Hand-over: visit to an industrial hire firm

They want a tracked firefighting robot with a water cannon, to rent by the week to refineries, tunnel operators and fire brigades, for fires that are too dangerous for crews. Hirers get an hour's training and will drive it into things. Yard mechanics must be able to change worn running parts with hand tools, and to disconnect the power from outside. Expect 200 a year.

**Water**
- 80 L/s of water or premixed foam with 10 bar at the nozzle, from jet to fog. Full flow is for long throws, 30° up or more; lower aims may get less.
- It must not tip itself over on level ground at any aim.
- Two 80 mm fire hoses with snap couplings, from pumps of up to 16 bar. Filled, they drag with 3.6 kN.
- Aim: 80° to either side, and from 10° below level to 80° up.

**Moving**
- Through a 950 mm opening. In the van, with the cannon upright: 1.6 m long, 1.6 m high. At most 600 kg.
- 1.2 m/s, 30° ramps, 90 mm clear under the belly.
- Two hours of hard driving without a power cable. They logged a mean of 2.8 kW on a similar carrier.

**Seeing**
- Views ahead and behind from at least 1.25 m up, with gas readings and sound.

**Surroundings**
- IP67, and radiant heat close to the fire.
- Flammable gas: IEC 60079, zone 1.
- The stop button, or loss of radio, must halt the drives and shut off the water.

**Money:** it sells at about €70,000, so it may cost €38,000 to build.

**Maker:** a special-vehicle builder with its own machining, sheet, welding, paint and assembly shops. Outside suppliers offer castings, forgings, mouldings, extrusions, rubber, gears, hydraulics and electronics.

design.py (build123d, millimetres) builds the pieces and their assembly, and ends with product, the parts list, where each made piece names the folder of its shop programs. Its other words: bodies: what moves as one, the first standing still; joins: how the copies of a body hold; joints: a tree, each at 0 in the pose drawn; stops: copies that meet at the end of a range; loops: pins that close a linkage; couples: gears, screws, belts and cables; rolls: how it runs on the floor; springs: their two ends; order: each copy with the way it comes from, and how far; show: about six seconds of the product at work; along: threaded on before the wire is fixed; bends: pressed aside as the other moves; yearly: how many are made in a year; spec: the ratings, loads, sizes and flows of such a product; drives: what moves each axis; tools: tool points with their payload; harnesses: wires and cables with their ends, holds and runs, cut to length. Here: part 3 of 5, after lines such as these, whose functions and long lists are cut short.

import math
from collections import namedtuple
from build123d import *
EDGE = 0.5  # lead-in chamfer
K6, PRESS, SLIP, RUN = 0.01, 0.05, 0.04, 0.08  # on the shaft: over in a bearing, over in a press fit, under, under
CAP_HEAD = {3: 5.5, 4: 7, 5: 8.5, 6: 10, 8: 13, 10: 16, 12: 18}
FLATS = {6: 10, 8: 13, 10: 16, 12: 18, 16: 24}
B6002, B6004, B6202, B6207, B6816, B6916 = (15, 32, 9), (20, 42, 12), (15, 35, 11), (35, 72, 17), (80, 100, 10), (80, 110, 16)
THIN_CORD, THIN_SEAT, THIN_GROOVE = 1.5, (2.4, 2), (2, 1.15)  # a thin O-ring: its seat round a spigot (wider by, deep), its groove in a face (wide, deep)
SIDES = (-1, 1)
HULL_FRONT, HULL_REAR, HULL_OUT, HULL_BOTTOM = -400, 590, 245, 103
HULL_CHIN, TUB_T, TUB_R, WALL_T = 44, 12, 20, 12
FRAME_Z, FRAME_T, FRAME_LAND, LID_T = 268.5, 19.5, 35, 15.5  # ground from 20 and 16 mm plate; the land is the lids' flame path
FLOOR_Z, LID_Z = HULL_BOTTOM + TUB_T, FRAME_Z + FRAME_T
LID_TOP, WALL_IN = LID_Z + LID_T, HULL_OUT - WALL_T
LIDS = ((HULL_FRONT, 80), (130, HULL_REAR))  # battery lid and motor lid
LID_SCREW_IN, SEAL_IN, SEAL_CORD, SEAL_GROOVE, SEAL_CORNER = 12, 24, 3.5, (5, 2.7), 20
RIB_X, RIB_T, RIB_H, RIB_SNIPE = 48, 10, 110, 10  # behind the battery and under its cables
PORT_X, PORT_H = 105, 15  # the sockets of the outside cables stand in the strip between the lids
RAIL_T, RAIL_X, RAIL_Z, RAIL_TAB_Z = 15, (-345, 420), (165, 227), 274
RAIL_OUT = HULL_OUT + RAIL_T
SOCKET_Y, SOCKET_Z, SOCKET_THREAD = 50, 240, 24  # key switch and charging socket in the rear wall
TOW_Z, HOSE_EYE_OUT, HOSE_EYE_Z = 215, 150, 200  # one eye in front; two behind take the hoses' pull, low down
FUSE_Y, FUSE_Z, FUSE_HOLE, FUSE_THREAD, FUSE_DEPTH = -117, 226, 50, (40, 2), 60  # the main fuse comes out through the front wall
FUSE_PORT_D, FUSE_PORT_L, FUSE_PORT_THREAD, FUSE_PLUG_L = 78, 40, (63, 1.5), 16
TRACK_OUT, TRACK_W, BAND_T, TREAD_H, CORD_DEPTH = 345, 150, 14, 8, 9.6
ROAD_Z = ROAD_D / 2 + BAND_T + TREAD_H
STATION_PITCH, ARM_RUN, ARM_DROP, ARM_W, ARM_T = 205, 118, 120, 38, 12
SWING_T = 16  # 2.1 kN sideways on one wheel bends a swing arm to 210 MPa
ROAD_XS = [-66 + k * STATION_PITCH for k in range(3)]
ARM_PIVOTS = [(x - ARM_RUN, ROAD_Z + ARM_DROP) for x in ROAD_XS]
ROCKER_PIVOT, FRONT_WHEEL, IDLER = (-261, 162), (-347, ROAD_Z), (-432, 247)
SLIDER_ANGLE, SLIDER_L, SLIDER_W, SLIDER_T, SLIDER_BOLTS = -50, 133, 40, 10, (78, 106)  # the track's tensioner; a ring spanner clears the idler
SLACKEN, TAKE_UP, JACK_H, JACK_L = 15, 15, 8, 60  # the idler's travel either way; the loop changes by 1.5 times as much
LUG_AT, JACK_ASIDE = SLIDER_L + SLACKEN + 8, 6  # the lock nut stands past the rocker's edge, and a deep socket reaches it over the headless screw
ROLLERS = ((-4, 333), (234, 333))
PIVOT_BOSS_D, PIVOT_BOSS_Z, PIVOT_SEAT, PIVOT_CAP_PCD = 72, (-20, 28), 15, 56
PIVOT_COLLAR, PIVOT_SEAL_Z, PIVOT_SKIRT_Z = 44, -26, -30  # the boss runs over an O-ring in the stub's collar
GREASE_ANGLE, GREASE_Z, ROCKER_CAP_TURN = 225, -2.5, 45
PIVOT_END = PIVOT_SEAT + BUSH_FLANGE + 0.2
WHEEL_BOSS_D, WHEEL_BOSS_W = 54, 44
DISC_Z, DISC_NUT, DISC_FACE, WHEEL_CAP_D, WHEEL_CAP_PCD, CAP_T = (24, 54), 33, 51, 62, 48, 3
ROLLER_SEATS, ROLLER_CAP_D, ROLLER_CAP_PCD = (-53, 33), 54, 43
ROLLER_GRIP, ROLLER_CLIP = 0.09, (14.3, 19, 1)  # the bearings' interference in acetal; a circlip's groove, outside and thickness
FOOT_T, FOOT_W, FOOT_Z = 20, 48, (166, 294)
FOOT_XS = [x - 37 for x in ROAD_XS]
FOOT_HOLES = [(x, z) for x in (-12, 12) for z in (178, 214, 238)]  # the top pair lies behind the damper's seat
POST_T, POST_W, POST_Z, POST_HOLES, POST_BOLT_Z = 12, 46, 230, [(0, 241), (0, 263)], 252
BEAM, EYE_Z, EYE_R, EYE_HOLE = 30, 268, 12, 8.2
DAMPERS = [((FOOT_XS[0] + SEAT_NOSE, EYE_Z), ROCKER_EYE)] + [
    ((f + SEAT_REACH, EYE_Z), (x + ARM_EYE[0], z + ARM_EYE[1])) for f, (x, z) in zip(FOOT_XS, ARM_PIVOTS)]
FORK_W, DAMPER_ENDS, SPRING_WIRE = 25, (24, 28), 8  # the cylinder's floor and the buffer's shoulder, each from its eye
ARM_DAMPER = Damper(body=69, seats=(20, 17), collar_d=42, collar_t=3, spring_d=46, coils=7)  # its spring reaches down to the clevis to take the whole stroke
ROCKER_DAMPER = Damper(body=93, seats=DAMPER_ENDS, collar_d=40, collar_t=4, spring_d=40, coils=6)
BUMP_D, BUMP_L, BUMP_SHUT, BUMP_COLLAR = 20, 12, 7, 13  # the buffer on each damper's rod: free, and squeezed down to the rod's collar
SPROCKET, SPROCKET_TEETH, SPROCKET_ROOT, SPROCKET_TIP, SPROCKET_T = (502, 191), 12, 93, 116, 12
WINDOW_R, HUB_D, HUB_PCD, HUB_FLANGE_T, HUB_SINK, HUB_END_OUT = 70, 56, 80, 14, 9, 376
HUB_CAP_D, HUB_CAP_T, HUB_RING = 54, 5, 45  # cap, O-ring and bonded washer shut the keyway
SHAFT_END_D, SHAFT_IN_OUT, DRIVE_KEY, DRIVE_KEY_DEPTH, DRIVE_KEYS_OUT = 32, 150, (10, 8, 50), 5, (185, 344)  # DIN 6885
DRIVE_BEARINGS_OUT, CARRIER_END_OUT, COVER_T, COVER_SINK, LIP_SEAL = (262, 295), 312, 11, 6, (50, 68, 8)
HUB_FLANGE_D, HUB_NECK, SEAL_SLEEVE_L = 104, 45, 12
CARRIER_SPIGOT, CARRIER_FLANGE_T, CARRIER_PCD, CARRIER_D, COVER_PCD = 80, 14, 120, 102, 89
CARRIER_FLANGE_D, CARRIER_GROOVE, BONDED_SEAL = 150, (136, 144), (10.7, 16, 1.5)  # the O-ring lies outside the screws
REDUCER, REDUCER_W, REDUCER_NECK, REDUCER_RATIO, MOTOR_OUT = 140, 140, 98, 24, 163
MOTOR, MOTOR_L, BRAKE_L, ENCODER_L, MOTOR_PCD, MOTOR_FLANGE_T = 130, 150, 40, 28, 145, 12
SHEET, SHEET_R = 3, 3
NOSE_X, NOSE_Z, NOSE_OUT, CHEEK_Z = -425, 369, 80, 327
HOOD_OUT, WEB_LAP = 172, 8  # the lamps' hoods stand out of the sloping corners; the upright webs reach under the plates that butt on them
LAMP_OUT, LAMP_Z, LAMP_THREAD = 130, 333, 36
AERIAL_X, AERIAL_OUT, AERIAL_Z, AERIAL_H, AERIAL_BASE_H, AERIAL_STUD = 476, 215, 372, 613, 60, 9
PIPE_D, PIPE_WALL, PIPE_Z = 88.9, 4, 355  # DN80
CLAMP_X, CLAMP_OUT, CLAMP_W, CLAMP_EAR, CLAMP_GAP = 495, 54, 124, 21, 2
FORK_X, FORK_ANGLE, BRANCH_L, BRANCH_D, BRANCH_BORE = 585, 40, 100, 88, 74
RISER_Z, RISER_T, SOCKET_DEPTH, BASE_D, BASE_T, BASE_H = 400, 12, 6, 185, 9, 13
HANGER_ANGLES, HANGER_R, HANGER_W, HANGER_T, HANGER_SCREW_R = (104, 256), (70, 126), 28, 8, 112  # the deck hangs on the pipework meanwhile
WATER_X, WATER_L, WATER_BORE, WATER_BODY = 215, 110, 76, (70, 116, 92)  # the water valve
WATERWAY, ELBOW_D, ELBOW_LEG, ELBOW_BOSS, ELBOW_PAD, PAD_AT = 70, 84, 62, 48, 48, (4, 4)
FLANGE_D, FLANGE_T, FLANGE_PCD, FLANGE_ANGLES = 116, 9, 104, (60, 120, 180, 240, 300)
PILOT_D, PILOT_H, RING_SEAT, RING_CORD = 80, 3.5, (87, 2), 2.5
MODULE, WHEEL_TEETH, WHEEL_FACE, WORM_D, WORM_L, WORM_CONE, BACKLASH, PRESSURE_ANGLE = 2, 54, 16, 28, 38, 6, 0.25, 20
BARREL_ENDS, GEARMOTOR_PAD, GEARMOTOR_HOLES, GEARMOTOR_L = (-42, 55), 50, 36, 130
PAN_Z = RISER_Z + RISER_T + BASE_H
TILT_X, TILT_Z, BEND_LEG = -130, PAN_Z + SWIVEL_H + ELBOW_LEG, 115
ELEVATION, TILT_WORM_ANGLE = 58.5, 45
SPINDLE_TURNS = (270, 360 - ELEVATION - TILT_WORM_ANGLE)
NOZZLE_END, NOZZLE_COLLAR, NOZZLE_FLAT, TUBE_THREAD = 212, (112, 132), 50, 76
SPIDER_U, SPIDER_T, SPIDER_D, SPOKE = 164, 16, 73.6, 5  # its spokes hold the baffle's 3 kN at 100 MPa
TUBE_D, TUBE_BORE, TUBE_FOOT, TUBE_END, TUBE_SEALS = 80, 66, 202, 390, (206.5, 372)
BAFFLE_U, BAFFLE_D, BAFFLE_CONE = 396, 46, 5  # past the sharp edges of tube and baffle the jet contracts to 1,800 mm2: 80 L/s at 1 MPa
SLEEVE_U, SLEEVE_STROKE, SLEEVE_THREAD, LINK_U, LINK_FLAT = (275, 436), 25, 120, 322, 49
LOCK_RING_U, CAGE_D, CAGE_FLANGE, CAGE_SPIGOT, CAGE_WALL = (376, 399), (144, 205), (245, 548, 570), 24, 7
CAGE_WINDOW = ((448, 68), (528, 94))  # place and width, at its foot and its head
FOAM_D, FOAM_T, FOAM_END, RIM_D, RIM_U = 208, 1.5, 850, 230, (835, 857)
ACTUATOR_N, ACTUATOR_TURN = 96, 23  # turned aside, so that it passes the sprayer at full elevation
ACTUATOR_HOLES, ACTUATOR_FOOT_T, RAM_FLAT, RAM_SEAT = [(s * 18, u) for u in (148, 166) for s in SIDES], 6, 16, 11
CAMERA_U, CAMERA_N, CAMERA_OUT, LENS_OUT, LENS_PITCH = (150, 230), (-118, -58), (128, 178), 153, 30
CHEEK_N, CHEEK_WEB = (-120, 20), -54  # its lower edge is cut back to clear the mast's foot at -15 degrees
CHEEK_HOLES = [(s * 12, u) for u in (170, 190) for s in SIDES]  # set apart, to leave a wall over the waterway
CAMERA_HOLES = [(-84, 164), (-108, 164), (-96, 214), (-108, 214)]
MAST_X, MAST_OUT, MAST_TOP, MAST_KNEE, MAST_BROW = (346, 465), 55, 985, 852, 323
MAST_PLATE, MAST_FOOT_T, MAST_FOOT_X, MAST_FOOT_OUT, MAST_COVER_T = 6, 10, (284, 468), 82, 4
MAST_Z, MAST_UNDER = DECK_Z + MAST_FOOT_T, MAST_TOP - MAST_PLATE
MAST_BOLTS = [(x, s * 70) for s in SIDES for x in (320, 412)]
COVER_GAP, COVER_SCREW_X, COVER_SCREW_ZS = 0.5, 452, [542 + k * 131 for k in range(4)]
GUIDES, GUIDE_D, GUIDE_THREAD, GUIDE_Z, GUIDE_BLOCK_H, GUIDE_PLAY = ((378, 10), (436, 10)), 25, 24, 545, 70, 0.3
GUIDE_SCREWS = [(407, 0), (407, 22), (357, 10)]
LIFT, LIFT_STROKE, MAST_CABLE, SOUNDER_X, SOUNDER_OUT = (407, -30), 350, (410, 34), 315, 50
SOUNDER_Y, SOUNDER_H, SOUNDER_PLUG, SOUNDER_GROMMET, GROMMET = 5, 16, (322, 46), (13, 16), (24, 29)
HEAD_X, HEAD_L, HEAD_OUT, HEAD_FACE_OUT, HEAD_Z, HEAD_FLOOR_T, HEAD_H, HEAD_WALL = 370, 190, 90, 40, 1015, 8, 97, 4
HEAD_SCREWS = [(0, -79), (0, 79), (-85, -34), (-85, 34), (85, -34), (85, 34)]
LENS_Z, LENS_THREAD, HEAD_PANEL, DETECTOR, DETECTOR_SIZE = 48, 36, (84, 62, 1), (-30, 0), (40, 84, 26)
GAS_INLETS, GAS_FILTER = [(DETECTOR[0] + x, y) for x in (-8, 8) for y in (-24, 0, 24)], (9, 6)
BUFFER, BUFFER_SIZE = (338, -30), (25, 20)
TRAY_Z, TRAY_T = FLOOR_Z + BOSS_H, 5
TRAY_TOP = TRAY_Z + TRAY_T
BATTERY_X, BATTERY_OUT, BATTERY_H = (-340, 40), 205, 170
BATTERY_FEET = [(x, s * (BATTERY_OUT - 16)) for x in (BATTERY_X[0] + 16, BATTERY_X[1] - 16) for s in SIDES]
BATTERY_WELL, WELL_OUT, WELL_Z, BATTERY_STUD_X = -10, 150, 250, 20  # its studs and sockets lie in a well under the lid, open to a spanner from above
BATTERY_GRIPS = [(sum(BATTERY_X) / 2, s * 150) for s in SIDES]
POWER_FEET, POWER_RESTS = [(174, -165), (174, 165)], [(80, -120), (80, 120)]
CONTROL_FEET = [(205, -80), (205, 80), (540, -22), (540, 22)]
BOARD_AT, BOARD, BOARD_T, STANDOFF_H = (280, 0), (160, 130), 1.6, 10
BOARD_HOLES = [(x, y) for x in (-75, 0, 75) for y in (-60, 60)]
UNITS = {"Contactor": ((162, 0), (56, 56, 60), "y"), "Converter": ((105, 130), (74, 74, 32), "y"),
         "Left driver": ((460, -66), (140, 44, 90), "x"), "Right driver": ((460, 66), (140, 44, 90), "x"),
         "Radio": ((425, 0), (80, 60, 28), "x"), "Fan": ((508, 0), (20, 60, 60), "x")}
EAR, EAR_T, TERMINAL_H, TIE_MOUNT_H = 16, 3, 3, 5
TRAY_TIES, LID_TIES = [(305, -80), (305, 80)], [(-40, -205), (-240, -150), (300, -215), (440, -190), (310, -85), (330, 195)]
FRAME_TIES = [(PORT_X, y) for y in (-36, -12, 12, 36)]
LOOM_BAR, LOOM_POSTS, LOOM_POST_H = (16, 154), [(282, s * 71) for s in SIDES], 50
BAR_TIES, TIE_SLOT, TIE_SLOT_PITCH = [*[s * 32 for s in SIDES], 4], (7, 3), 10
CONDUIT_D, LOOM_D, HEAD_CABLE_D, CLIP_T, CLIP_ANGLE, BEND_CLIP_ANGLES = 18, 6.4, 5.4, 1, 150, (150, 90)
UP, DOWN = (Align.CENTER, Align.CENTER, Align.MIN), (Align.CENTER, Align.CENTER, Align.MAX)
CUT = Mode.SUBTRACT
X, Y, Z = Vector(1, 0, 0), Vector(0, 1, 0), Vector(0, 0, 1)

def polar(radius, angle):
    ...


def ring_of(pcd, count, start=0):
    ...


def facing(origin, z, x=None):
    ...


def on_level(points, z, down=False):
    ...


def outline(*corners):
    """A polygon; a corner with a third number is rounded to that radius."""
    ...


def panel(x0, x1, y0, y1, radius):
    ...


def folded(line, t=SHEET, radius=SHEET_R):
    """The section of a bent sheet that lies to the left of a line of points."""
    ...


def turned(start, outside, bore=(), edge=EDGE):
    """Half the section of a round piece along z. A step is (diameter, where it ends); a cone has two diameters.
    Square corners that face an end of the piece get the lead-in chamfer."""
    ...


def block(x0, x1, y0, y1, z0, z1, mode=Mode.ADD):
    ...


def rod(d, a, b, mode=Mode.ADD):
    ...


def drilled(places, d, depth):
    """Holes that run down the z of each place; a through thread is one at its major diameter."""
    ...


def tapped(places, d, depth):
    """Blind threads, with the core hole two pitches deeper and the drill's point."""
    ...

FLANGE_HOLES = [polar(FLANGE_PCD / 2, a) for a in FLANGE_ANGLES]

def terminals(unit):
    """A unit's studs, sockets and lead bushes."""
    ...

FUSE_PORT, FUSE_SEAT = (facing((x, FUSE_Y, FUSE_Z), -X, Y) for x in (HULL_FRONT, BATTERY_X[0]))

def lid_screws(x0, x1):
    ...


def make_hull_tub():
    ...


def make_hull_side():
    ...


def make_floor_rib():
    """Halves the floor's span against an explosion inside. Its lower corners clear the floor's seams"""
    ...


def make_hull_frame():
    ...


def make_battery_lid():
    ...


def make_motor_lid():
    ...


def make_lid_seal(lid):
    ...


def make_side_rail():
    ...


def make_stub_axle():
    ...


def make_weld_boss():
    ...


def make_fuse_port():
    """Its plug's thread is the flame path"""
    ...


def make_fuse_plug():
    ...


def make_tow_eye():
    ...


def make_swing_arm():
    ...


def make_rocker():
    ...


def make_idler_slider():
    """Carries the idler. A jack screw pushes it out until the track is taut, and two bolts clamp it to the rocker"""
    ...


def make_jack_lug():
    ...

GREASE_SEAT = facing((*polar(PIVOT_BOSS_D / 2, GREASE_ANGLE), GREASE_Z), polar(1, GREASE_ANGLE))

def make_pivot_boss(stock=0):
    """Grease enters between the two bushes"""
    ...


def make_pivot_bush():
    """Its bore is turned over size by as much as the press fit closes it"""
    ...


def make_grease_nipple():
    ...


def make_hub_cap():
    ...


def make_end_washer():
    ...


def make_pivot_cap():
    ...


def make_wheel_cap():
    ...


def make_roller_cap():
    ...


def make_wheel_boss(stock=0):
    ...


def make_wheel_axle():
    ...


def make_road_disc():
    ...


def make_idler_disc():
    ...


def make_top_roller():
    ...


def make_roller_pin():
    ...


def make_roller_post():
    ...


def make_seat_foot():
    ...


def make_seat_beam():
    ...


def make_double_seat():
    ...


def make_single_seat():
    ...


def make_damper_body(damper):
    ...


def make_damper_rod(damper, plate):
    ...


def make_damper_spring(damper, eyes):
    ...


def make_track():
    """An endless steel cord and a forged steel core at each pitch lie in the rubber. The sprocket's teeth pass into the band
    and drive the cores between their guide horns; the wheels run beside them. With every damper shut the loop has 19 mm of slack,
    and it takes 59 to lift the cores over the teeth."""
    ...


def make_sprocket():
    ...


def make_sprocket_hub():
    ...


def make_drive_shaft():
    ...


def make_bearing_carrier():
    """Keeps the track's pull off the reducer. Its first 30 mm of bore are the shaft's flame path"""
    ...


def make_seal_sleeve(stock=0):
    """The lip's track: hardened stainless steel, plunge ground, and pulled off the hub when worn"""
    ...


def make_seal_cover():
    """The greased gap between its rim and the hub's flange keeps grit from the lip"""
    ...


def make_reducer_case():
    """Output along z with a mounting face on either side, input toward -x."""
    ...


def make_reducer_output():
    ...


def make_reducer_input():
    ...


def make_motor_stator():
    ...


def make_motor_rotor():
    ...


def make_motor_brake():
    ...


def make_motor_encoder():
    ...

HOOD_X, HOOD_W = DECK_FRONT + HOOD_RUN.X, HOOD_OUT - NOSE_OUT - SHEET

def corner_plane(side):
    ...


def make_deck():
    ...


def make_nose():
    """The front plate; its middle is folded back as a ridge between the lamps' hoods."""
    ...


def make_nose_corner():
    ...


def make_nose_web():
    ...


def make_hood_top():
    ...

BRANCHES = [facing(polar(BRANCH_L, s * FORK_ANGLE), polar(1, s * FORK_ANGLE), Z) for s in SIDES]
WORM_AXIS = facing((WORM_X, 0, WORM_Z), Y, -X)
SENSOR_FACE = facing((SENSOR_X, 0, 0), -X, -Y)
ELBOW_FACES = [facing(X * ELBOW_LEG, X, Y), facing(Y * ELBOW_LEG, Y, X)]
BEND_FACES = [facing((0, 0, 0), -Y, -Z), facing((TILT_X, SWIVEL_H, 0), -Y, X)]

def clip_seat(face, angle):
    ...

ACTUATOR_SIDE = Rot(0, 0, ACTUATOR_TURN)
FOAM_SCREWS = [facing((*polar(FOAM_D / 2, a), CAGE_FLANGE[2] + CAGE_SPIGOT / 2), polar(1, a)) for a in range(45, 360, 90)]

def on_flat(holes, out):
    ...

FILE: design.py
CHEEK_SCREWS = on_flat(CHEEK_HOLES, NOZZLE_FLAT + SHEET) + on_flat(CAMERA_HOLES, CAMERA_OUT[1] + SHEET)


def make_nozzle_body():
    (collar, neck), foot = NOZZLE_COLLAR, ELBOW_LEG + 10
    with BuildPart() as body:
        revolve(turned(ELBOW_LEG - PILOT_H, [(PILOT_D - RUN, ELBOW_LEG), (FLANGE_D, foot), (96, neck), (collar, NOZZLE_END)],
                       [(WATERWAY, SPIDER_U), (74, SPIDER_U + SPIDER_T - 1), (TUBE_THREAD + 1, SPIDER_U + SPIDER_T + 3),
                        (TUBE_THREAD, TUBE_FOOT - 3), ((TUBE_THREAD, TUBE_D), TUBE_FOOT - 1), (TUBE_D, NOZZLE_END)]), Axis.Z)
        with Locations(*[Rot(0, 0, angle) for angle in (-90, ACTUATOR_TURN, 90)]):
            block(NOZZLE_FLAT, collar, -collar, collar, neck, NOZZLE_END, CUT)
        drilled(on_level([(-y, x) for x, y in FLANGE_HOLES], foot), 6, 10)
        tapped([ACTUATOR_SIDE * facing((NOZZLE_FLAT, y, u), X) for y, u in ACTUATOR_HOLES], 4, 8)
        tapped(on_flat(CHEEK_HOLES, NOZZLE_FLAT), 5, 8.5)
    return body.part


def make_nozzle_tube():
    """It clamps the spider in the body; one O-ring seals its thread, the other the sleeve."""
    grooves = [step for u in TUBE_SEALS for step in ((TUBE_D - 0.1, u - 1.7), (TUBE_D - 4, u + 1.7))]
    with BuildPart() as tube:
        revolve(turned(SPIDER_U + SPIDER_T, [(TUBE_THREAD, TUBE_FOOT - 3), (TUBE_THREAD - 2.5, TUBE_FOOT), *grooves, (TUBE_D - 0.1, TUBE_END)],
                       [(TUBE_BORE, TUBE_END)]), Axis.Z)
    return tube.part


def spider_windows():
    with BuildSketch() as windows:
        Circle(TUBE_BORE / 2)
        Circle(13, mode=CUT)
        with PolarLocations(TUBE_BORE / 3, 3):
            Rectangle(TUBE_BORE / 2, SPOKE, mode=CUT)
        fillet(windows.vertices(), 5.5)
    return windows.sketch


def spider_blank():
    return make_ring(12.5, SPIDER_D, SPIDER_T, 0.3)


def make_spider():
    with BuildPart() as spider:
        add(spider_blank())
        extrude(spider_windows(), SPIDER_T, dir=Z, mode=CUT)
    return spider.part


def make_baffle_stem():
    foot = SPIDER_U + SPIDER_T
    with BuildPart() as stem:
        revolve(turned(SPIDER_U - 17, [(12, foot - 4), (9.4, foot), (20, BAFFLE_U), (9.4, BAFFLE_U + 4), (12, BAFFLE_U + 20)]), Axis.Z)
    return stem.part


def make_baffle():
    with BuildPart() as baffle:
        revolve(turned(0, [((20, BAFFLE_D), BAFFLE_CONE), (BAFFLE_D, 22)]), Axis.Z)
        Hole(12 / 2)
    return baffle.part


def make_pattern_sleeve():
    (start, end), shoulder = SLEEVE_U, LOCK_RING_U[0]
    with BuildPart() as sleeve:
        revolve(turned(start, [((94, 104), 305), (104, 335), ((104, 120), 350), (120, 362), (130, shoulder), (SLEEVE_THREAD - 3, shoulder + 4), (SLEEVE_THREAD, 420), (112, end)],
                       [(TUBE_D, end - 8), ((TUBE_D, TUBE_D + 6), end)], 1), Axis.Z)
        with Locations(ACTUATOR_SIDE):
            block(LINK_FLAT, 60, -30, 30, LINK_U - 8, LINK_U + 8, CUT)
        drilled([ACTUATOR_SIDE * facing((LINK_FLAT, 0, LINK_U), X)], 6, 12)
    return sleeve.part


def make_sleeve_link():
    length = ACTUATOR_N - RAM_FLAT - LINK_FLAT
    with BuildPart() as link:
        revolve(turned(0, [(15, length)]), Axis.Z)
        Hole(6.6 / 2)
    return link.part


def make_lock_ring():
    with BuildPart() as ring:
        revolve(turned(LOCK_RING_U[0], [(CAGE_D[0] + 2, LOCK_RING_U[1])], [(SLEEVE_THREAD, LOCK_RING_U[1])], 1.5), Axis.Z)
    return ring.part


def cage_windows():
    (foot, narrow), (head, wide) = CAGE_WINDOW
    window = outline((-narrow / 2, foot, 10), (narrow / 2, foot, 10), (wide / 2, head, 10), (-wide / 2, head, 10))
    with BuildPart() as prism:
        extrude(Plane.XZ.offset(35) * window, CAGE_D[1] / 2 - 30, dir=-Y)
    return [Rot(0, 0, angle) * prism.part for angle in range(45, 360, 90)]


def cage_cone():
    (small, large), (flange, under, over), start = CAGE_D, CAGE_FLANGE, LOCK_RING_U[1]
    throat, end = large - 2 * CAGE_WALL, over + CAGE_SPIGOT
    with BuildPart() as cone:
        revolve(turned(start, [(small, start + 20), ((small, large), under), (flange - 14, under + 8), (flange, over), (FOAM_D - 2 * FOAM_T - 0.2, end)],
                       [(SLEEVE_THREAD, start + 20), ((SLEEVE_THREAD + 2, small - 2 * CAGE_WALL), start + 24), ((small - 2 * CAGE_WALL, throat), under), (throat, end)], 1.5), Axis.Z)
    return cone.part


def make_foam_cage():
    """Lets air into the foam. It screws off the sleeve, with the barrel, for a wide fog."""
    with BuildPart() as cage:
        add(cage_cone())
        add(cage_windows(), mode=CUT)
        drilled(FOAM_SCREWS, 5, 12)
    return cage.part


def make_foam_barrel():
    with BuildPart() as barrel:
        revolve(turned(CAGE_FLANGE[2], [(FOAM_D, FOAM_END)], [(FOAM_D - 2 * FOAM_T, FOAM_END)], 0), Axis.Z)
        drilled(FOAM_SCREWS, 5.5, 3)
    return barrel.part


def make_barrel_rim():
    with BuildPart() as rim:
        revolve(turned(RIM_U[0], [(RIM_D, RIM_U[1])], [(FOAM_D - 1, FOAM_END), (FOAM_D - 6, RIM_U[1])], 0), Axis.Z)
        fillet(rim.edges().filter_by(GeomType.CIRCLE).group_by(SortBy.RADIUS)[-1], 4)
    return rim.part


def make_sleeve_actuator():
    with BuildPart() as actuator:
        block(NOZZLE_FLAT, NOZZLE_FLAT + ACTUATOR_FOOT_T, -24, 24, 138, NOZZLE_END)
        block(NOZZLE_FLAT, 74, -12, 12, 138, 180)
        extrude(Plane.XY.offset(176) * panel(NOZZLE_FLAT + 1, ACTUATOR_N + 28, -24, 24, 10), 22)
        rod(46, (ACTUATOR_N, 0, 198), (ACTUATOR_N, 0, 260))
        rod(28, (76, 0, 50), (76, 0, 176))
        rod(38.2, (ACTUATOR_N, 0, 230 - SLEEVE_STROKE), (ACTUATOR_N, 0, 260), CUT)
        drilled([facing((NOZZLE_FLAT + ACTUATOR_FOOT_T, y, u), X) for y, u in ACTUATOR_HOLES], 4.5, ACTUATOR_FOOT_T)
        terminals("Sleeve actuator")
    return actuator.part


def make_sleeve_ram():
    with BuildPart() as ram:
        revolve(turned(230, [(38, LINK_U + 12)], edge=2), Axis.Z)
        block(-20, -RAM_FLAT, -20, 20, LINK_U - 9, LINK_U + 12, CUT)
        top = facing((19, 0, LINK_U), X)
        drilled([top], 6.4, 38)
        drilled([top], 11, 19 - RAM_SEAT)
        terminals("Sleeve ram")
    return ram.part


def make_camera_cheek():
    """A cranked plate: one leg on the nozzle's flat, the other outside the camera."""
    (u0, u1), (low, high), out, front = CAMERA_U, CHEEK_N, CAMERA_OUT[1], NOZZLE_END - 4
    section = folded([(high, -NOZZLE_FLAT), (CHEEK_WEB, -NOZZLE_FLAT), (CHEEK_WEB, -out), (low, -out)])
    side = outline((low, u0, 3), (high, u0, 6), (high, front, 6), (CHEEK_WEB - 8, front), (CHEEK_WEB - 16, u1, 3), (low, u1, 3))
    with BuildPart() as cheek:
        extrude(Plane.XY.offset(u0) * section, u1 - u0)
        extrude(Plane.XZ * side, out + 2 * SHEET, mode=Mode.INTERSECT)
        drilled(CHEEK_SCREWS, 5.5, SHEET)
    return cheek.part


def make_aiming_camera():
    lenses = on_level([((sum(CAMERA_N) + s * LENS_PITCH) / 2, -LENS_OUT) for s in SIDES], CAMERA_U[1] + 6)
    with BuildPart() as camera:
        extrude(Plane.XY.offset(CAMERA_U[0]) * panel(*CAMERA_N, -CAMERA_OUT[1], -CAMERA_OUT[0], 5), CAMERA_U[1] - CAMERA_U[0])
        with Locations(*lenses):
            Cylinder(28 / 2, 6, align=DOWN)
        drilled(lenses, 23, 3)
        drilled(on_flat(CAMERA_HOLES, CAMERA_OUT[1]), 5, 9)
        terminals("Aiming camera")
    return camera.part


# ================================================================ mast and head
def cover_screws(out):
    return [facing((COVER_SCREW_X, s * out, z), Y * s) for s in SIDES for z in COVER_SCREW_ZS]


SOUNDER_SCREWS = [(SOUNDER_X - 16, SOUNDER_Y + s * (SOUNDER_OUT - 10)) for s in SIDES]
MAST_FRONT = [(MAST_BROW, MAST_UNDER), (MAST_X[0], MAST_KNEE), (MAST_X[0], MAST_Z)]

LENSES = [facing((s * HEAD_L / 2, 0, LENS_Z), X * s, Y) for s in SIDES]
HEAD_PANELS = [facing((-HEAD_L / 4, s * (HEAD_OUT + HEAD_FACE_OUT) / 2, LENS_Z - 4), (HEAD_FACE_OUT - HEAD_OUT, s * HEAD_L / 2, 0), Z) for s in SIDES]
DETECTOR_SCREWS = [(DETECTOR[0], s * (DETECTOR_SIZE[1] + EAR) / 2) for s in SIDES]


def make_mast_foot():
    with BuildPart() as foot:
        extrude(panel(*MAST_FOOT_X, -MAST_FOOT_OUT, MAST_FOOT_OUT, 8), -MAST_FOOT_T)
        for places, d in ((MAST_BOLTS, 9), ([MAST_CABLE], GROMMET[1]), ([LIFT], 10), (SOUNDER_SCREWS, 4), ([SOUNDER_PLUG], SOUNDER_GROMMET[1])):
            drilled(places, d, MAST_FOOT_T)
    return foot.part


def make_mast_side():
    with BuildPart() as side:
        extrude(outline(*MAST_FRONT, (MAST_X[1], MAST_Z), (MAST_X[1], MAST_UNDER)), SHEET / 2, both=True)
        drilled([(COVER_SCREW_X, z, SHEET / 2) for z in COVER_SCREW_ZS], 4.5, SHEET)
    return side.part


def make_mast_front():
    with BuildPart() as front:
        extrude(Plane.XZ * folded([(MAST_BROW, MAST_UNDER - 1), *MAST_FRONT[1:]]), MAST_OUT - SHEET, both=True)
    return front.part


def make_mast_top():
    with BuildPart() as top:
        extrude(panel(MAST_BROW, MAST_X[1], -MAST_OUT, MAST_OUT, 2), -MAST_PLATE)
        for places, d in ((GUIDES, GUIDE_D + 2), ([LIFT], 36.5), (GUIDE_SCREWS, 6.6), ([BUFFER], 6)):
            drilled(places, d, MAST_PLATE)
    return top.part


def make_mast_cover():
    out, lip = MAST_OUT - SHEET - COVER_GAP, COVER_SCREW_X - 12
    with BuildPart() as cover:
        extrude(Plane.XY.offset(MAST_Z + 5) * folded([(lip, -out), (MAST_X[1], -out), (MAST_X[1], out), (lip, out)], MAST_COVER_T, MAST_COVER_T),
                MAST_UNDER - MAST_Z - 6)
        drilled(cover_screws(out), 4, MAST_COVER_T)
    return cover.part


def make_guide_block():
    with BuildPart() as guide:
        block(MAST_X[0] + 4, MAST_X[1] - 9, GUIDES[0][1] - 21, GUIDES[0][1] + 21, -GUIDE_BLOCK_H, 0)
        drilled(GUIDES, GUIDE_D + GUIDE_PLAY, GUIDE_BLOCK_H)
        tapped(GUIDE_SCREWS, 6, 17)
    return guide.part


def make_guide_tube():
    with BuildPart() as tube:
        revolve(turned(GUIDE_Z - HEAD_Z, [(GUIDE_D, 0), (GUIDE_THREAD - 2, 2.5), (GUIDE_THREAD, HEAD_FLOOR_T + 1)], [(GUIDE_D - 8, HEAD_FLOOR_T + 1)]), Axis.Z)
    return tube.part


def make_head_buffer():
    """Catches the head if the lift runs past its end switch."""
    with BuildPart() as buffer:
        revolve(turned(-MAST_PLATE, [(6, 0), BUFFER_SIZE]), Axis.Z)
    return buffer.part


def make_lift_actuator():
    top = MAST_TOP - MAST_Z
    with BuildPart() as actuator:
        revolve(turned(-MAST_FOOT_T, [(10, 0), (36, 22), (28, 42), (36, top)]), Axis.Z)
        drilled([(0, 0, top)], 14.1, LIFT_STROKE + 60)
        terminals("Lift actuator")
    return actuator.part


def make_lift_rod():
    with BuildPart() as ram:
        revolve(turned(MAST_TOP - LIFT_STROKE - 60 - HEAD_Z, [(14, 0)]), Axis.Z)
        drilled([(0, 0)], 8, 16)
    return ram.part


def head_plan(inset=0):
    slope = (HEAD_OUT - HEAD_FACE_OUT) / (HEAD_L / 2)
    x, apex = HEAD_L / 2 - inset, HEAD_OUT - inset * math.hypot(1, slope)
    y, radius = apex - slope * x, 7 - inset
    return outline((-x, -y, radius), (0, -apex, radius), (x, -y, radius), (x, y, radius), (0, apex, radius), (-x, y, radius))


def make_head_floor():
    with BuildPart() as floor:
        extrude(head_plan(), -HEAD_FLOOR_T)
        for places, d in ((HEAD_SCREWS, 4.5), ([(x - HEAD_X, y) for x, y in GUIDES], GUIDE_THREAD), ([(LIFT[0] - HEAD_X, LIFT[1])], 9), (DETECTOR_SCREWS, 4), (GAS_INLETS, GAS_FILTER[0])):
            drilled(places, d, HEAD_FLOOR_T)
    return floor.part


def head_casting(stock=0):
    """A six-sided cup whose roof is bevelled on a cone."""
    crown, skirt, drop = 156, 216, 16
    def roofed(inset):
        with BuildPart() as solid:
            extrude(Plane.XY.offset(-stock) * head_plan(inset), HEAD_H + stock)
            revolve(turned(-stock, [(skirt, HEAD_H - inset - drop), ((skirt, crown), HEAD_H - inset)], edge=0), Axis.Z, mode=Mode.INTERSECT)
        return solid.part
    with BuildPart() as room:
        add(roofed(HEAD_WALL))
        drilled(on_level(HEAD_SCREWS, HEAD_H), 16, HEAD_H + stock)
    with BuildPart() as cup:
        add(roofed(0))
        add(room.part, mode=CUT)
    return cup.part


def make_head_shell():
    width, height, depth = HEAD_PANEL
    with BuildPart() as shell:
        add(head_casting())
        tapped(on_level(HEAD_SCREWS, 0, down=True), 4, 10)
        drilled(LENSES, LENS_THREAD + EDGE, HEAD_WALL)
        for place in HEAD_PANELS:
            extrude(place * panel(-height / 2, height / 2, -width / 2, width / 2, 7), -depth, mode=CUT)
    return shell.part


def make_bezel_unit(name, bezel, proud):
    """A lamp or camera whose threaded barrel passes through a wall."""
    with BuildPart() as unit:
        revolve(turned(-22, [(LAMP_THREAD, 0), (bezel, proud)], edge=2), Axis.Z)
        drilled([(0, 0, proud)], bezel - 16, 2)
        terminals(name)
    return unit.part


def make_bezel_nut():
    with BuildPart() as nut:
        revolve(turned(0, [(LAMP_THREAD + 9, 6)], [(LAMP_THREAD, 6)]), Axis.Z)
    return nut.part


def make_sounder():
    with BuildPart() as sounder:
        extrude(panel(SOUNDER_X - 27, SOUNDER_X + 25, SOUNDER_Y - SOUNDER_OUT, SOUNDER_Y + SOUNDER_OUT, 5), SOUNDER_H)
        drilled(on_level(SOUNDER_SCREWS, SOUNDER_H), 4.5, SOUNDER_H)
        drilled(on_level(SOUNDER_SCREWS, SOUNDER_H), 8, 7)
        for y in range(-24, 25, 8):
            block(SOUNDER_X - 18, SOUNDER_X + 16, y - 1.5, y + 1.5, SOUNDER_H - 2, SOUNDER_H, CUT)
        terminals("Sounder")
    return sounder.part


def make_aerial_base():
    """It stays in the deck with its coax; the whip screws onto it from outside."""
    with BuildPart() as base:
        revolve(turned(-22, [(10, 0), (12, AERIAL_BASE_H), (6, AERIAL_BASE_H + AERIAL_STUD)], edge=0), Axis.Z)
        terminals("Aerial base")
    return base.part


def make_aerial():
    with BuildPart() as aerial:
        revolve(turned(AERIAL_BASE_H, [(13, 72), (8, 140), (5, 170), (7, 190), (5, 215), (3, 412), (8, 442), (2.5, AERIAL_H - 10), (4, AERIAL_H)], edge=0), Axis.Z)
        drilled(on_level([(0, 0)], AERIAL_BASE_H, down=True), 6, AERIAL_STUD + 1)
    return aerial.part


# ================================================================ electrics
def unit_screws(*names):
    screws = []
    for (x, y), size, way in (UNITS[name] for name in names):
        reach = (size[way == "y"] + EAR) / 2
        screws += [(x + s * reach * (way == "x"), y + s * reach * (way == "y")) for s in SIDES]
    return screws


POWER_SCREWS = unit_screws("Contactor", "Converter")
CONTROL_SCREWS = unit_screws("Left driver", "Right driver", "Radio", "Fan")


def make_power_tray():
    with BuildPart() as tray:
        extrude(panel(RIB_X + RIB_T + 4, 191, -190, 190, 6), -TRAY_T)
        drilled(POWER_FEET, 6.6, TRAY_T)
        drilled(POWER_SCREWS, 4, TRAY_T)
    return tray.part


def make_control_tray():
    with BuildPart() as tray:
        extrude(panel(194, 550, -90, 90, 6), -TRAY_T)
        drilled(CONTROL_FEET, 6.6, TRAY_T)
        drilled(CONTROL_SCREWS, 4, TRAY_T)
        drilled(LOOM_POSTS, 5, TRAY_T)
        drilled([Pos(BOARD_AT) * Pos(p) for p in BOARD_HOLES], 3, TRAY_T)
    return tray.part


def make_control_board():
    with BuildPart() as board:
        Box(*BOARD, BOARD_T, align=UP)
        drilled(on_level(BOARD_HOLES, BOARD_T), 3.2, BOARD_T)
    return board.part


def make_standoff(d, flats, height):
    with BuildPart() as standoff:
        with BuildSketch():
            RegularPolygon(flats / 2, 6, major_radius=False)
        extrude(amount=height)
        Cylinder(d / 2, 6, align=DOWN)
        drilled([(0, 0, height)], d, d + 4)
    return standoff.part


def make_loom_bar():
    """The heavy cables are tied to it over the board"""
    (width, length), x = LOOM_BAR, LOOM_POSTS[0][0]
    with BuildPart() as bar:
        extrude(panel(x - width / 2, x + width / 2, -length / 2, length / 2, 4), -SHEET)
        drilled(LOOM_POSTS, 5.5, SHEET)
        with BuildSketch():
            with Locations(*[(x, y) for y in BAR_TIES]), GridLocations(0, TIE_SLOT_PITCH, 1, 2):
                SlotOverall(*TIE_SLOT)
        extrude(amount=-SHEET, mode=Mode.SUBTRACT)
    return bar.part


def make_unit(name, size, way, fins=0, bore=0):
    """A bought box on two screwed feet; a driver has cooling fins, a fan its air way."""
    length, width, height = size
    with BuildPart() as unit:
        extrude(panel(-length / 2, length / 2, -width / 2, width / 2, 3), height)
        reach = (size[way == "y"] + EAR) / 2
        with PolarLocations(reach, 2, 90 * (way == "y")):
            Box(EAR, 16, EAR_T, align=UP)
            drilled([(0, 0, EAR_T)], 4.5, EAR_T)
        for k in range(fins):
            for s in SIDES:
                block(-length, length, s * (width / 2 - 4), s * width, 10 + 8 * k, 14 + 8 * k, CUT)
        if bore:
            rod(bore, (-length / 2, 0, height / 2), (length / 2, 0, height / 2), CUT)
            rod(bore / 2, (-length / 2, 0, height / 2), (length / 2, 0, height / 2))
            block(-2, 2, -width / 2, width / 2, height / 2 - 2, height / 2 + 2)
        terminals(name)
    return unit.part


def make_battery():
    with BuildPart() as battery:
        block(*BATTERY_X, -BATTERY_OUT, BATTERY_OUT, FLOOR_Z, FLOOR_Z + BATTERY_H)
        with Locations(*BATTERY_FEET):
            block(-20, 20, -20, 20, FLOOR_Z, TRAY_Z, CUT)
            block(-20, 20, -20, 20, TRAY_TOP, LID_Z, CUT)
        drilled(on_level(BATTERY_FEET, TRAY_TOP), 6.6, TRAY_T)
        block(BATTERY_WELL, BATTERY_X[1], -WELL_OUT, WELL_OUT, WELL_Z, LID_Z, CUT)
        with Locations(*on_level(BATTERY_GRIPS, FLOOR_Z + BATTERY_H)):  # sunk bars, for two people or a hoist's hooks
            block(-60, 60, -35, 35, -45, 0, CUT)
            rod(16, (-60, 0, -9), (60, 0, -9))
        drilled([FUSE_SEAT], FUSE_THREAD[0], 18)
        drilled([FUSE_SEAT], 27.2, FUSE_DEPTH)
        terminals("Battery")
    return battery.part


def make_fuse():
    """The cartridge in its carrier, which screws into the battery by a wing. With it out, all of the battery's outlets are dead"""
    wing = BATTERY_X[0] - HULL_FRONT + FUSE_PORT_L - FUSE_PLUG_L - 2
    with BuildPart() as fuse:
        revolve(turned(-FUSE_DEPTH, [(27, -16), (FUSE_THREAD[0], 0), (FUSE_THREAD[0] + 2, 4), (34, wing - 16)]), Axis.Z)
        block(-16, 16, -3, 3, wing - 17, wing)
    return fuse.part


def make_wall_unit(knob):
    """The key switch or the capped charging socket."""
    with BuildPart() as unit:
        revolve(turned(-30, [(SOCKET_THREAD - 3, -TUB_T - 2), (SOCKET_THREAD, 0), (34, 4), (knob, 12)]), Axis.Z)
        terminals("Key switch")
    return unit.part


def make_stop_housing():
    with BuildPart() as housing:
        revolve(turned(-14, [(12, 0), (32, 36)], edge=1), Axis.Z)
        drilled([(0, 0, 36)], 14.1, 16)
        terminals("Stop housing")
    return housing.part


def make_stop_knob():
    with BuildPart() as knob:
        revolve(turned(24, [(14, 40), (36, 68)], edge=0), Axis.Z)
        fillet(knob.edges().sort_by(Axis.Z)[-1], 11)
    return knob.part


def make_grommet():
    bore, hole = GROMMET
    with BuildPart() as grommet:
        revolve(turned(-MAST_FOOT_T - SHEET - 1, [(hole + 0.6, 0), (hole + 4, 2)], [(bore, 2)]), Axis.Z)
    return grommet.part


def make_tie_mount():
    with BuildPart() as mount:
        extrude(panel(-9.5, 9.5, -9.5, 9.5, 2), 2)
        block(-5, 5, -3, 3, 2, TIE_MOUNT_H)
        block(-2.5, 2.5, -3, 3, 2, TIE_MOUNT_H - 1.3, CUT)
    return mount.part


def clip_eye(d):
    return facing((d / 2 + 8, 0, d / 2 + CLIP_T), Y)


def make_p_clip(d):
    """Its screw at the origin, the cable along y."""
    with BuildPart() as clip:
        block(-6, d / 2 + 9, -6, 6, 0, CLIP_T)
        with Locations(clip_eye(d)):
            Cylinder(d / 2 + CLIP_T - 0.1, 12)
            Cylinder(d / 2 + 0.05, 12, mode=CUT)
        drilled([(0, 0, CLIP_T)], 5.3, CLIP_T)
    return clip.part


def make_bulkhead_socket(name):
    with BuildPart() as socket:
        revolve(turned(-FRAME_T, [(16, PORT_H)], edge=0), Axis.Z)
        with BuildSketch():
            RegularPolygon(22 / 2, 6, major_radius=False)
        extrude(amount=6)
        terminals(name)
    return socket.part


def make_gland(thread, flats, height, bore):
    with BuildPart() as gland:
        revolve(turned(-8, [(thread, 0), (thread - 0.8, 5.5), (flats * 1.12, height - 5), ((flats * 1.06, thread - 0.8), height)], edge=0), Axis.Z)
        with BuildSketch():
            RegularPolygon(flats / 2, 6, major_radius=False)
        extrude(amount=3.5)
        Hole(bore / 2)
    return gland.part


# ================================================================ standard parts
def hex_socket(flats, top, depth):
    with BuildSketch(Plane.XY.offset(top)) as socket:
        RegularPolygon(flats / 2, 6, major_radius=False)
    extrude(socket.sketch, -depth, mode=CUT)


def make_cap_screw(d, length):
    with BuildPart() as screw:
        revolve(turned(-length, [(d, 0), (CAP_HEAD[d], d)], edge=0), Axis.Z)
        hex_socket(0.8 * d, d, 0.55 * d)
    return screw.part


def make_button_screw(d, length):
    with BuildPart() as screw:
        revolve(Plane.XZ * outline((0, -length), (d / 2, -length), (d / 2, 0), (0.95 * d, 0), (0.95 * d, 0.55 * d, 0.5 * d), (0, 0.55 * d)), Axis.Z)
        hex_socket(0.6 * d, 0.55 * d, 0.35 * d)
    return screw.part


def make_shoulder_screw():
    with BuildPart() as screw:
        revolve(turned(-FORK_W - 11, [(6, -FORK_W), (8, 0), (13, 5.5)], edge=0), Axis.Z)
        hex_socket(4, 5.5, 3.3)
    return screw.part


def make_set_screw(d, length):
    with BuildPart() as screw:
        Cylinder(d / 2, length, align=DOWN)
        hex_socket(d / 2, 0, 0.6 * d)
    return screw.part


def make_hex_bolt(d, length):
    with BuildPart() as bolt:
        with BuildSketch():
            RegularPolygon(FLATS[d] / 2, 6, major_radius=False)
        extrude(amount=0.64 * d)
        Cylinder(d / 2, length, align=DOWN)
    return bolt.part


def make_nut(d, height):
    with BuildPart() as nut:
        with BuildSketch():
            RegularPolygon(FLATS[d] / 2, 6, major_radius=False)
            Circle(d / 2, mode=CUT)
        extrude(amount=height)
    return nut.part


def make_pin(d, length, align=UP):
    with BuildPart() as pin:
        Cylinder(d / 2, length, align=align)
    return pin.part


def make_ring(bore, outside, width, edge=0):
    with BuildPart() as ring:
        revolve(turned(0, [(outside, width)], [(bore, width)], edge), Axis.Z)
    return ring.part


def make_bearing(size):
    """Inner and outer ring."""
    bore, outside, width = size
    race = bore + 0.32 * (outside - bore)
    return make_ring(bore, race, width), make_ring(race + 0.5, outside, width)


def make_sealed_bearing(size, share):
    """The inner ring with its row of balls, and the outer ring."""
    bore, outside, width = size
    race, ball = bore + share * (outside - bore), (outside - bore) / 8
    with BuildPart() as inner:
        revolve(turned(0, [(race, width / 2 - ball), (race + 2 * ball, width / 2 + ball), (race, width)], [(bore, width)], 0), Axis.Z)
    with BuildPart() as outer:
        revolve(turned(0, [(outside, width)], [(race + 0.5, width / 2 - ball - 0.05), (race + 2 * ball + 0.1, width / 2 + ball + 0.05), (race + 0.5, width)], 0), Axis.Z)
    return inner.part, outer.part


def make_circlip(groove, outside, t):
    with BuildPart() as clip:
        add(make_ring(groove, outside, t))
        block(0, outside, -t, t, 0, t, CUT)
    return clip.part


def make_o_ring(bore, cord=RING_CORD):
    with BuildPart() as ring:
        Torus((bore + cord) / 2, cord / 2)
    return ring.part


def make_key(width, height, length):
    with BuildPart() as key:
        with BuildSketch(Plane.YZ):
            SlotOverall(length, width, rotation=90)
        extrude(amount=height)
    return key.part


# ================================================================ places
def across(side, point, out=TRACK_OUT):
    """For round pieces of the running gear: z points outward."""
    return facing((point[0], side * out, point[1]), Y * side, X)


def upright(side, point=(0, 0), out=TRACK_OUT):
    """For its plates, which are drawn as seen from the left."""
    return facing((point[0], side * out, point[1]), -Y, X)


def between(side, a, b):
    way = Vector(b[0] - a[0], 0, b[1] - a[1])
    return facing((a[0], side * TRACK_OUT, a[1]), way, Y.cross(way))


def at(places, *offsets):
    """Each offset from each place; a number is a step along z."""
    return [p * (o if isinstance(o, Location) else Pos(0, 0, o)) for p in places for o in offsets]


FLIP, HERE = Rot(180, 0, 0), Location()
PIVOTS = [ROCKER_PIVOT, *ARM_PIVOTS]
AXLES = [IDLER, FRONT_WHEEL, *[(x, ROAD_Z) for x in ROAD_XS]]
pivots = [across(s, p) for s in SIDES for p in PIVOTS]
bosses = [across(s, p) * Rot(0, 0, -90 * (s > 0) - s * ROCKER_CAP_TURN * (p == ROCKER_PIVOT)) for s in SIDES for p in PIVOTS]
axles = [across(s, p) for s in SIDES for p in AXLES]
wheels = [a * Rot(0, 0, 25 * k) for k, a in enumerate(axles, 1)]
idlers, road_wheels = wheels[::len(AXLES)], [w for k, w in enumerate(wheels) if k % len(AXLES)]
wheel_faces = at(wheels, HERE, FLIP)
rollers = [across(s, p) for s in SIDES for p in ROLLERS]
post_bolts = [facing((x, s * (RAIL_OUT + POST_T / 2), POST_BOLT_Z), -X, Z) for s in SIDES for x, _ in ROLLERS]
sliders = [upright(s, IDLER, TRACK_OUT - (ARM_T + SLIDER_T) / 2) * Rot(0, 0, SLIDER_ANGLE) for s in SIDES]
jacks = [upright(s, IDLER, TRACK_OUT - ARM_T / 2 - JACK_H) * Rot(0, 0, SLIDER_ANGLE) * Pos(0, JACK_ASIDE) * Rot(0, 90, 0) for s in SIDES]
slider_bolts = [slider * bolt for slider, s in zip(sliders, SIDES) for bolt in on_level([(x, 0) for x in SLIDER_BOLTS], s * SLIDER_T / 2, down=s < 0)]
damper_tops = [between(s, a, b) for s in SIDES for a, b in DAMPERS]
damper_feet = [between(s, b, a) for s in SIDES for a, b in DAMPERS]
damper_eyes = [across(s, eye) for s in SIDES for damper in DAMPERS for eye in damper]
rocker_tops, rocker_feet = damper_tops[::len(DAMPERS)], damper_feet[::len(DAMPERS)]
arm_tops, arm_feet = ([p for k, p in enumerate(places) if k % len(DAMPERS)] for places in (damper_tops, damper_feet))
drives = [across(s, SPROCKET, 0) for s in SIDES]
reducers = [across(s, SPROCKET, MOTOR_OUT) for s in SIDES]
motors = [facing((SPROCKET[0] - REDUCER_NECK, s * MOTOR_OUT, SPROCKET[1]), -X, Z) for s in SIDES]
fork = Pos(FORK_X, 0, PIPE_Z)
inlets = at([fork], *BRANCHES)
aerials = [Pos(AERIAL_X, s * AERIAL_OUT, AERIAL_Z) for s in SIDES]
saddle = facing((CLAMP_X, 0, PIPE_Z), X, Y)
water_valve = Pos(WATER_X, 0, PIPE_Z)
hangers = [Pos(0, 0, RISER_Z) * Rot(0, 0, a) for a in HANGER_ANGLES]
floor_feet = BATTERY_FEET + POWER_FEET + CONTROL_FEET

TILT_AXIS = Vector(TILT_X, 0, TILT_Z)
JET, OVER = (Vector(x, 0, z) for x, z in (polar(1, 180 - ELEVATION), polar(1, 90 - ELEVATION)))
jet = facing(TILT_AXIS, JET, OVER)
actuator = jet * ACTUATOR_SIDE
riser_elbow, outlet_elbow = facing((0, 0, TILT_Z), X, -Z), facing(TILT_AXIS, -OVER, JET)
return_bend = Pos(0, ELBOW_LEG, TILT_Z)
elbow_faces = at([riser_elbow, outlet_elbow], *ELBOW_FACES)
housings = [Pos(0, 0, PAN_Z), return_bend * BEND_FACES[1] * Rot(0, 0, TILT_WORM_ANGLE)]
spindles = [h * Rot(0, 0, turn) for h, turn in zip(housings, SPINDLE_TURNS)]
worms = [h * WORM_AXIS * Rot(0, 0, -WHEEL_TEETH * turn) for h, turn in zip(housings, SPINDLE_TURNS)]
gearmotors = at(housings, WORM_AXIS * Pos(0, 0, BARREL_ENDS[1]))
sensors = at(housings, SENSOR_FACE)
motor_shafts = at(worms, BARREL_ENDS[1])
handwheels = [worms[0] * FLIP, motor_shafts[1]]
spray_valve, gauge = Pos(0, 0, TILT_Z + ELBOW_BOSS), riser_elbow * Pos(*PAD_AT, ELBOW_PAD)
head = Pos(HEAD_X, 0, HEAD_Z + HEAD_FLOOR_T)
board = Pos(*BOARD_AT, TRAY_TOP + STANDOFF_H)
conduit_clip = riser_elbow * clip_seat(ELBOW_FACES[0], CLIP_ANGLE)
loom_clips = at([return_bend], *map(clip_seat, BEND_FACES, BEND_CLIP_ANGLES))
cable_bush = Pos(*GUIDES[1], GUIDE_Z)
tie_mounts = [*on_level(TRAY_TIES, TRAY_TOP), *on_level(LID_TIES, LID_TOP),
              *[facing((430, MAST_OUT - SHEET, z), -Y, Z) for z in (520, 730)], facing((MAST_X[0] + SHEET, 38, 730), X, -Z),
              *on_level(FRAME_TIES, FRAME_Z, down=True), Pos(*UNITS["Fan"][0], TRAY_TOP + UNITS["Fan"][1][2])]
LOOM_BAR_Z = TRAY_TOP + LOOM_POST_H + SHEET
RING_MIDDLE = RING_SEAT[1] / 2


def on_tray(name):
    return Pos(*UNITS[name][0], TRAY_TOP)


if __name__ == "__main__":
    inner_6002, outer_6002 = make_sealed_bearing(B6002, 0.32)
    inner_6004, outer_6004 = make_sealed_bearing(B6004, 0.32)
    inner_6202, outer_6202 = make_bearing(B6202)
    inner_6207, outer_6207 = make_sealed_bearing(B6207, 0.32)
    inner_6816, outer_6816 = make_sealed_bearing(B6816, 0.48)
    inner_6916, outer_6916 = make_sealed_bearing(B6916, 0.34)
    driver = make_unit("Servo driver", *UNITS["Left driver"][1:], fins=9)
    m4_screw, m5_button, m6_screw = make_cap_screw(4, 8), make_button_screw(5, 10), make_cap_screw(6, 16)
    bump_stop = make_ring(BUMP_COLLAR, BUMP_D, BUMP_L)
    assembly = Compound(children=[
        HERE * make_hull_tub(),  # Hull tub-1
        *[upright(s, out=HULL_OUT - WALL_T / 2) for s in SIDES] * make_hull_side(),  # Hull side
        facing((RIB_X, 0, FLOOR_Z), X, Y) * make_floor_rib(),  # Floor rib-1
        Pos(0, 0, LID_Z) * make_hull_frame(),  # Hull frame-1
        *[upright(s, out=HULL_OUT + RAIL_T / 2) for s in SIDES] * make_side_rail(),  # Side rail
        *pivots * make_stub_axle(),  # Stub axle
        *on_level(floor_feet + POWER_RESTS, FLOOR_Z) * make_weld_boss(),  # Weld boss
        *[upright(0, (HULL_FRONT, TOW_Z)), *[facing((HULL_REAR, s * HOSE_EYE_OUT, HOSE_EYE_Z), Y, -X) for s in SIDES]] * make_tow_eye(),  # Tow eye
        FUSE_PORT * make_fuse_port(),  # Fuse port-1
        FUSE_PORT * Pos(0, 0, FUSE_PORT_L) * make_fuse_plug(),  # Fuse plug-1
        HERE * make_battery_lid(),  # Battery lid-1
        HERE * make_motor_lid(),  # Motor lid-1
        Pos(0, 0, LID_Z - SEAL_GROOVE[1] / 2) * make_lid_seal(LIDS[0]),  # Battery lid seal-1
        Pos(0, 0, LID_Z - SEAL_GROOVE[1] / 2) * make_lid_seal(LIDS[1]),  # Motor lid seal-1
        *on_level(lid_screws(*LIDS[0]) + lid_screws(*LIDS[1]), LID_TOP) * make_cap_screw(8, 25),  # Lid screw

        *[upright(s, ROCKER_PIVOT) for s in SIDES] * make_rocker(),  # Rocker
        *sliders * make_idler_slider(),  # Idler slider
        *slider_bolts * make_hex_bolt(10, 20),  # Slider bolt
        *at(jacks, LUG_AT) * make_jack_lug(),  # Jack lug
        *at(jacks, SLIDER_L + JACK_L) * make_set_screw(8, JACK_L),  # Jack screw
        *at(jacks, LUG_AT + RAIL_T) * make_nut(8, 6.8),  # Jack nut
        *[upright(s, p) for s in SIDES for p in ARM_PIVOTS] * make_swing_arm(),  # Swing arm
        *bosses * make_pivot_boss(),  # Pivot boss
        *at(bosses, GREASE_SEAT) * make_grease_nipple(),  # Grease nipple
        *at(pivots, PIVOT_SEAL_Z) * make_o_ring(PIVOT_COLLAR - 4),  # Pivot O-ring
        *at(pivots, PIVOT_SEAT, Pos(0, 0, PIVOT_BOSS_Z[0]) * FLIP) * make_pivot_bush(),  # Pivot bush
        *at(pivots, PIVOT_END) * make_end_washer(),  # End washer
        *at(pivots, PIVOT_END + CAP_T) * make_hex_bolt(10, 20),  # End bolt
        *at(bosses, PIVOT_BOSS_Z[1]) * make_pivot_cap(),  # Pivot cap
        *at(bosses, *on_level(ring_of(PIVOT_CAP_PCD, 4), PIVOT_BOSS_Z[1] + CAP_T)) * m5_button,  # Pivot cap screw
        *axles * make_wheel_boss(),  # Wheel boss
        *wheels * make_wheel_axle(),  # Wheel axle
        *at(wheel_faces, WHEEL_BOSS_W / 2 - B6004[2]) * inner_6004,  # Wheel bearing inner
        *at(wheel_faces, WHEEL_BOSS_W / 2 - B6004[2]) * outer_6004,  # Wheel bearing outer
        *at(idlers, HERE, FLIP) * make_idler_disc(),  # Idler disc
        *at(road_wheels, HERE, FLIP) * make_road_disc(),  # Road disc
        *at(wheel_faces, DISC_NUT) * make_nut(16, 16),  # Axle nut
        *at(wheel_faces, DISC_FACE) * make_wheel_cap(),  # Wheel cap
        *at(wheel_faces, *on_level(ring_of(WHEEL_CAP_PCD, 4), DISC_FACE + CAP_T)) * m5_button,  # Wheel cap screw

        *[upright(s, (x, 0), RAIL_OUT + FOOT_T / 2) for s in SIDES for x in FOOT_XS] * make_seat_foot(),  # Seat foot
        *[across(s, (x, EYE_Z), RAIL_OUT + FOOT_T) for s in SIDES for x in FOOT_XS] * make_seat_beam(),  # Seat beam
        *[upright(s, (FOOT_XS[0], EYE_Z)) for s in SIDES] * make_double_seat(),  # Double seat
        *[upright(s, (x, EYE_Z)) for s in SIDES for x in FOOT_XS[1:]] * make_single_seat(),  # Single seat
        *[across(s, (x + u, z), RAIL_OUT + FOOT_T) for s in SIDES for x in FOOT_XS for u, z in FOOT_HOLES] * make_cap_screw(10, 30),  # Foot screw
        *arm_tops * make_damper_body(ARM_DAMPER),  # Damper body
        *arm_feet * make_damper_rod(ARM_DAMPER, SWING_T),  # Damper rod
        *at(arm_tops, ARM_DAMPER.seats[0]) * make_damper_spring(ARM_DAMPER, DAMPERS[1]),  # Arm spring
        *at(arm_feet, DAMPER_ENDS[1]) * bump_stop,  # Arm buffer
        *rocker_tops * make_damper_body(ROCKER_DAMPER),  # Rocker damper body
        *rocker_feet * make_damper_rod(ROCKER_DAMPER, ARM_T),  # Rocker damper rod
        *at(rocker_tops, ROCKER_DAMPER.seats[0]) * make_damper_spring(ROCKER_DAMPER, DAMPERS[0]),  # Rocker spring
        *at(rocker_feet, DAMPER_ENDS[1]) * bump_stop,  # Rocker buffer
        *at(damper_eyes, FORK_W / 2) * make_shoulder_screw(),  # Damper bolt
        *at(damper_eyes, Pos(0, 0, -FORK_W / 2) * FLIP) * make_nut(6, 7),  # Damper nut

        *[upright(s, (x, 0), RAIL_OUT + POST_T / 2) for s in SIDES for x, _ in ROLLERS] * make_roller_post(),  # Roller post
        *[across(s, (x + u, z), RAIL_OUT + POST_T) for s in SIDES for x, _ in ROLLERS for u, z in POST_HOLES] * make_cap_screw(8, 25),  # Post screw
        *at(post_bolts, POST_W / 2) * make_hex_bolt(6, 60),  # Post bolt
        *at(post_bolts, Pos(0, 0, -POST_W / 2) * FLIP) * make_nut(6, 7),  # Post nut
        *rollers * make_roller_pin(),  # Roller pin
        *rollers * make_top_roller(),  # Top roller

        *at(rollers, *ROLLER_SEATS) * inner_6002,  # Roller bearing inner
        *at(rollers, *ROLLER_SEATS) * outer_6002,  # Roller bearing outer
        *at(rollers, ROLLER_SEATS[1] + B6002[2]) * make_circlip(*ROLLER_CLIP),  # Roller circlip
        *at(rollers, DISC_Z[1]) * make_roller_cap(),  # Roller cap
        *at(rollers, *on_level(ring_of(ROLLER_CAP_PCD, 4), DISC_Z[1] + CAP_T)) * make_button_screw(4, 12),  # Roller cap screw
        *[upright(s) for s in SIDES] * make_track(),  # Track

        *at(drives, TRACK_OUT) * make_sprocket(),  # Sprocket
        *drives * make_sprocket_hub(),  # Sprocket hub
        *at(drives, TRACK_OUT - SPROCKET_T / 2 - HUB_FLANGE_T - SEAL_SLEEVE_L) * make_seal_sleeve(),  # Seal sleeve
        *at(drives, HUB_END_OUT - THIN_GROOVE[1] / 2) * make_o_ring(HUB_RING, THIN_CORD),  # Hub O-ring
        *at(drives, HUB_END_OUT) * make_hub_cap(),  # Hub cap
        *at(drives, HUB_END_OUT + HUB_CAP_T) * make_ring(*BONDED_SEAL),  # Hub washer
        *at(drives, HUB_END_OUT + HUB_CAP_T + BONDED_SEAL[2]) * make_hex_bolt(10, 25),  # Hub bolt
        *at(drives, *on_level(ring_of(HUB_PCD, 6), TRACK_OUT - SPROCKET_T / 2 - HUB_FLANGE_T + HUB_SINK, down=True)) * make_cap_screw(8, 16),  # Sprocket screw
        *drives * make_drive_shaft(),  # Drive shaft
        *at(drives, *[Pos(SHAFT_END_D / 2 - DRIVE_KEY_DEPTH, 0, z) for z in DRIVE_KEYS_OUT]) * make_key(*DRIVE_KEY),  # Drive key
        *drives * make_bearing_carrier(),  # Bearing carrier
        *at(drives, HULL_OUT + RING_MIDDLE) * make_o_ring(CARRIER_GROOVE[0]),  # Carrier O-ring
        *at(drives, *on_level(ring_of(CARRIER_PCD, 6), HULL_OUT + CARRIER_FLANGE_T)) * make_ring(*BONDED_SEAL),  # Sealing washer
        *at(drives, *on_level(ring_of(CARRIER_PCD, 6), HULL_OUT + CARRIER_FLANGE_T + BONDED_SEAL[2])) * make_cap_screw(10, 40),  # Carrier screw
        *at(drives, CARRIER_END_OUT - RING_MIDDLE) * make_o_ring(B6207[1]),  # Cover O-ring
        *at(drives, *DRIVE_BEARINGS_OUT) * inner_6207,  # Drive bearing inner
        *at(drives, *DRIVE_BEARINGS_OUT) * outer_6207,  # Drive bearing outer
        *at(drives, CARRIER_END_OUT) * make_seal_cover(),  # Seal cover
        *at(drives, *on_level(ring_of(COVER_PCD, 4, 45), CARRIER_END_OUT + COVER_T - COVER_SINK)) * make_cap_screw(5, 12),  # Seal cover screw
        *at(drives, CARRIER_END_OUT + COVER_T - LIP_SEAL[2]) * make_ring(LIP_SEAL[0], LIP_SEAL[1] + 0.2, LIP_SEAL[2]),  # Shaft seal
        *reducers * make_reducer_case(),  # Reducer case
        *reducers * make_reducer_output(),  # Reducer output
        *motors * make_reducer_input(),  # Reducer input
        *motors * make_motor_stator(),  # Motor stator
        *motors * make_motor_rotor(),  # Motor rotor
        *motors * make_motor_brake(),  # Motor brake
        *motors * make_motor_encoder(),  # Motor encoder
        *at(motors, *on_level(ring_of(MOTOR_PCD, 4, 45), MOTOR_FLANGE_T)) * make_cap_screw(8, 25),  # Motor screw

        HERE * make_deck(),  # Deck-1
        HERE * make_nose(),  # Nose-1
        *[corner_plane(s) for s in SIDES] * make_nose_corner(),  # Nose corner
        *[upright(s, out=NOSE_OUT + SHEET / 2) for s in SIDES] * make_nose_web(),  # Nose web
        *[Pos(0, s * (HOOD_OUT - HOOD_W / 2), NOSE_Z) for s in SIDES] * make_hood_top(),  # Hood top
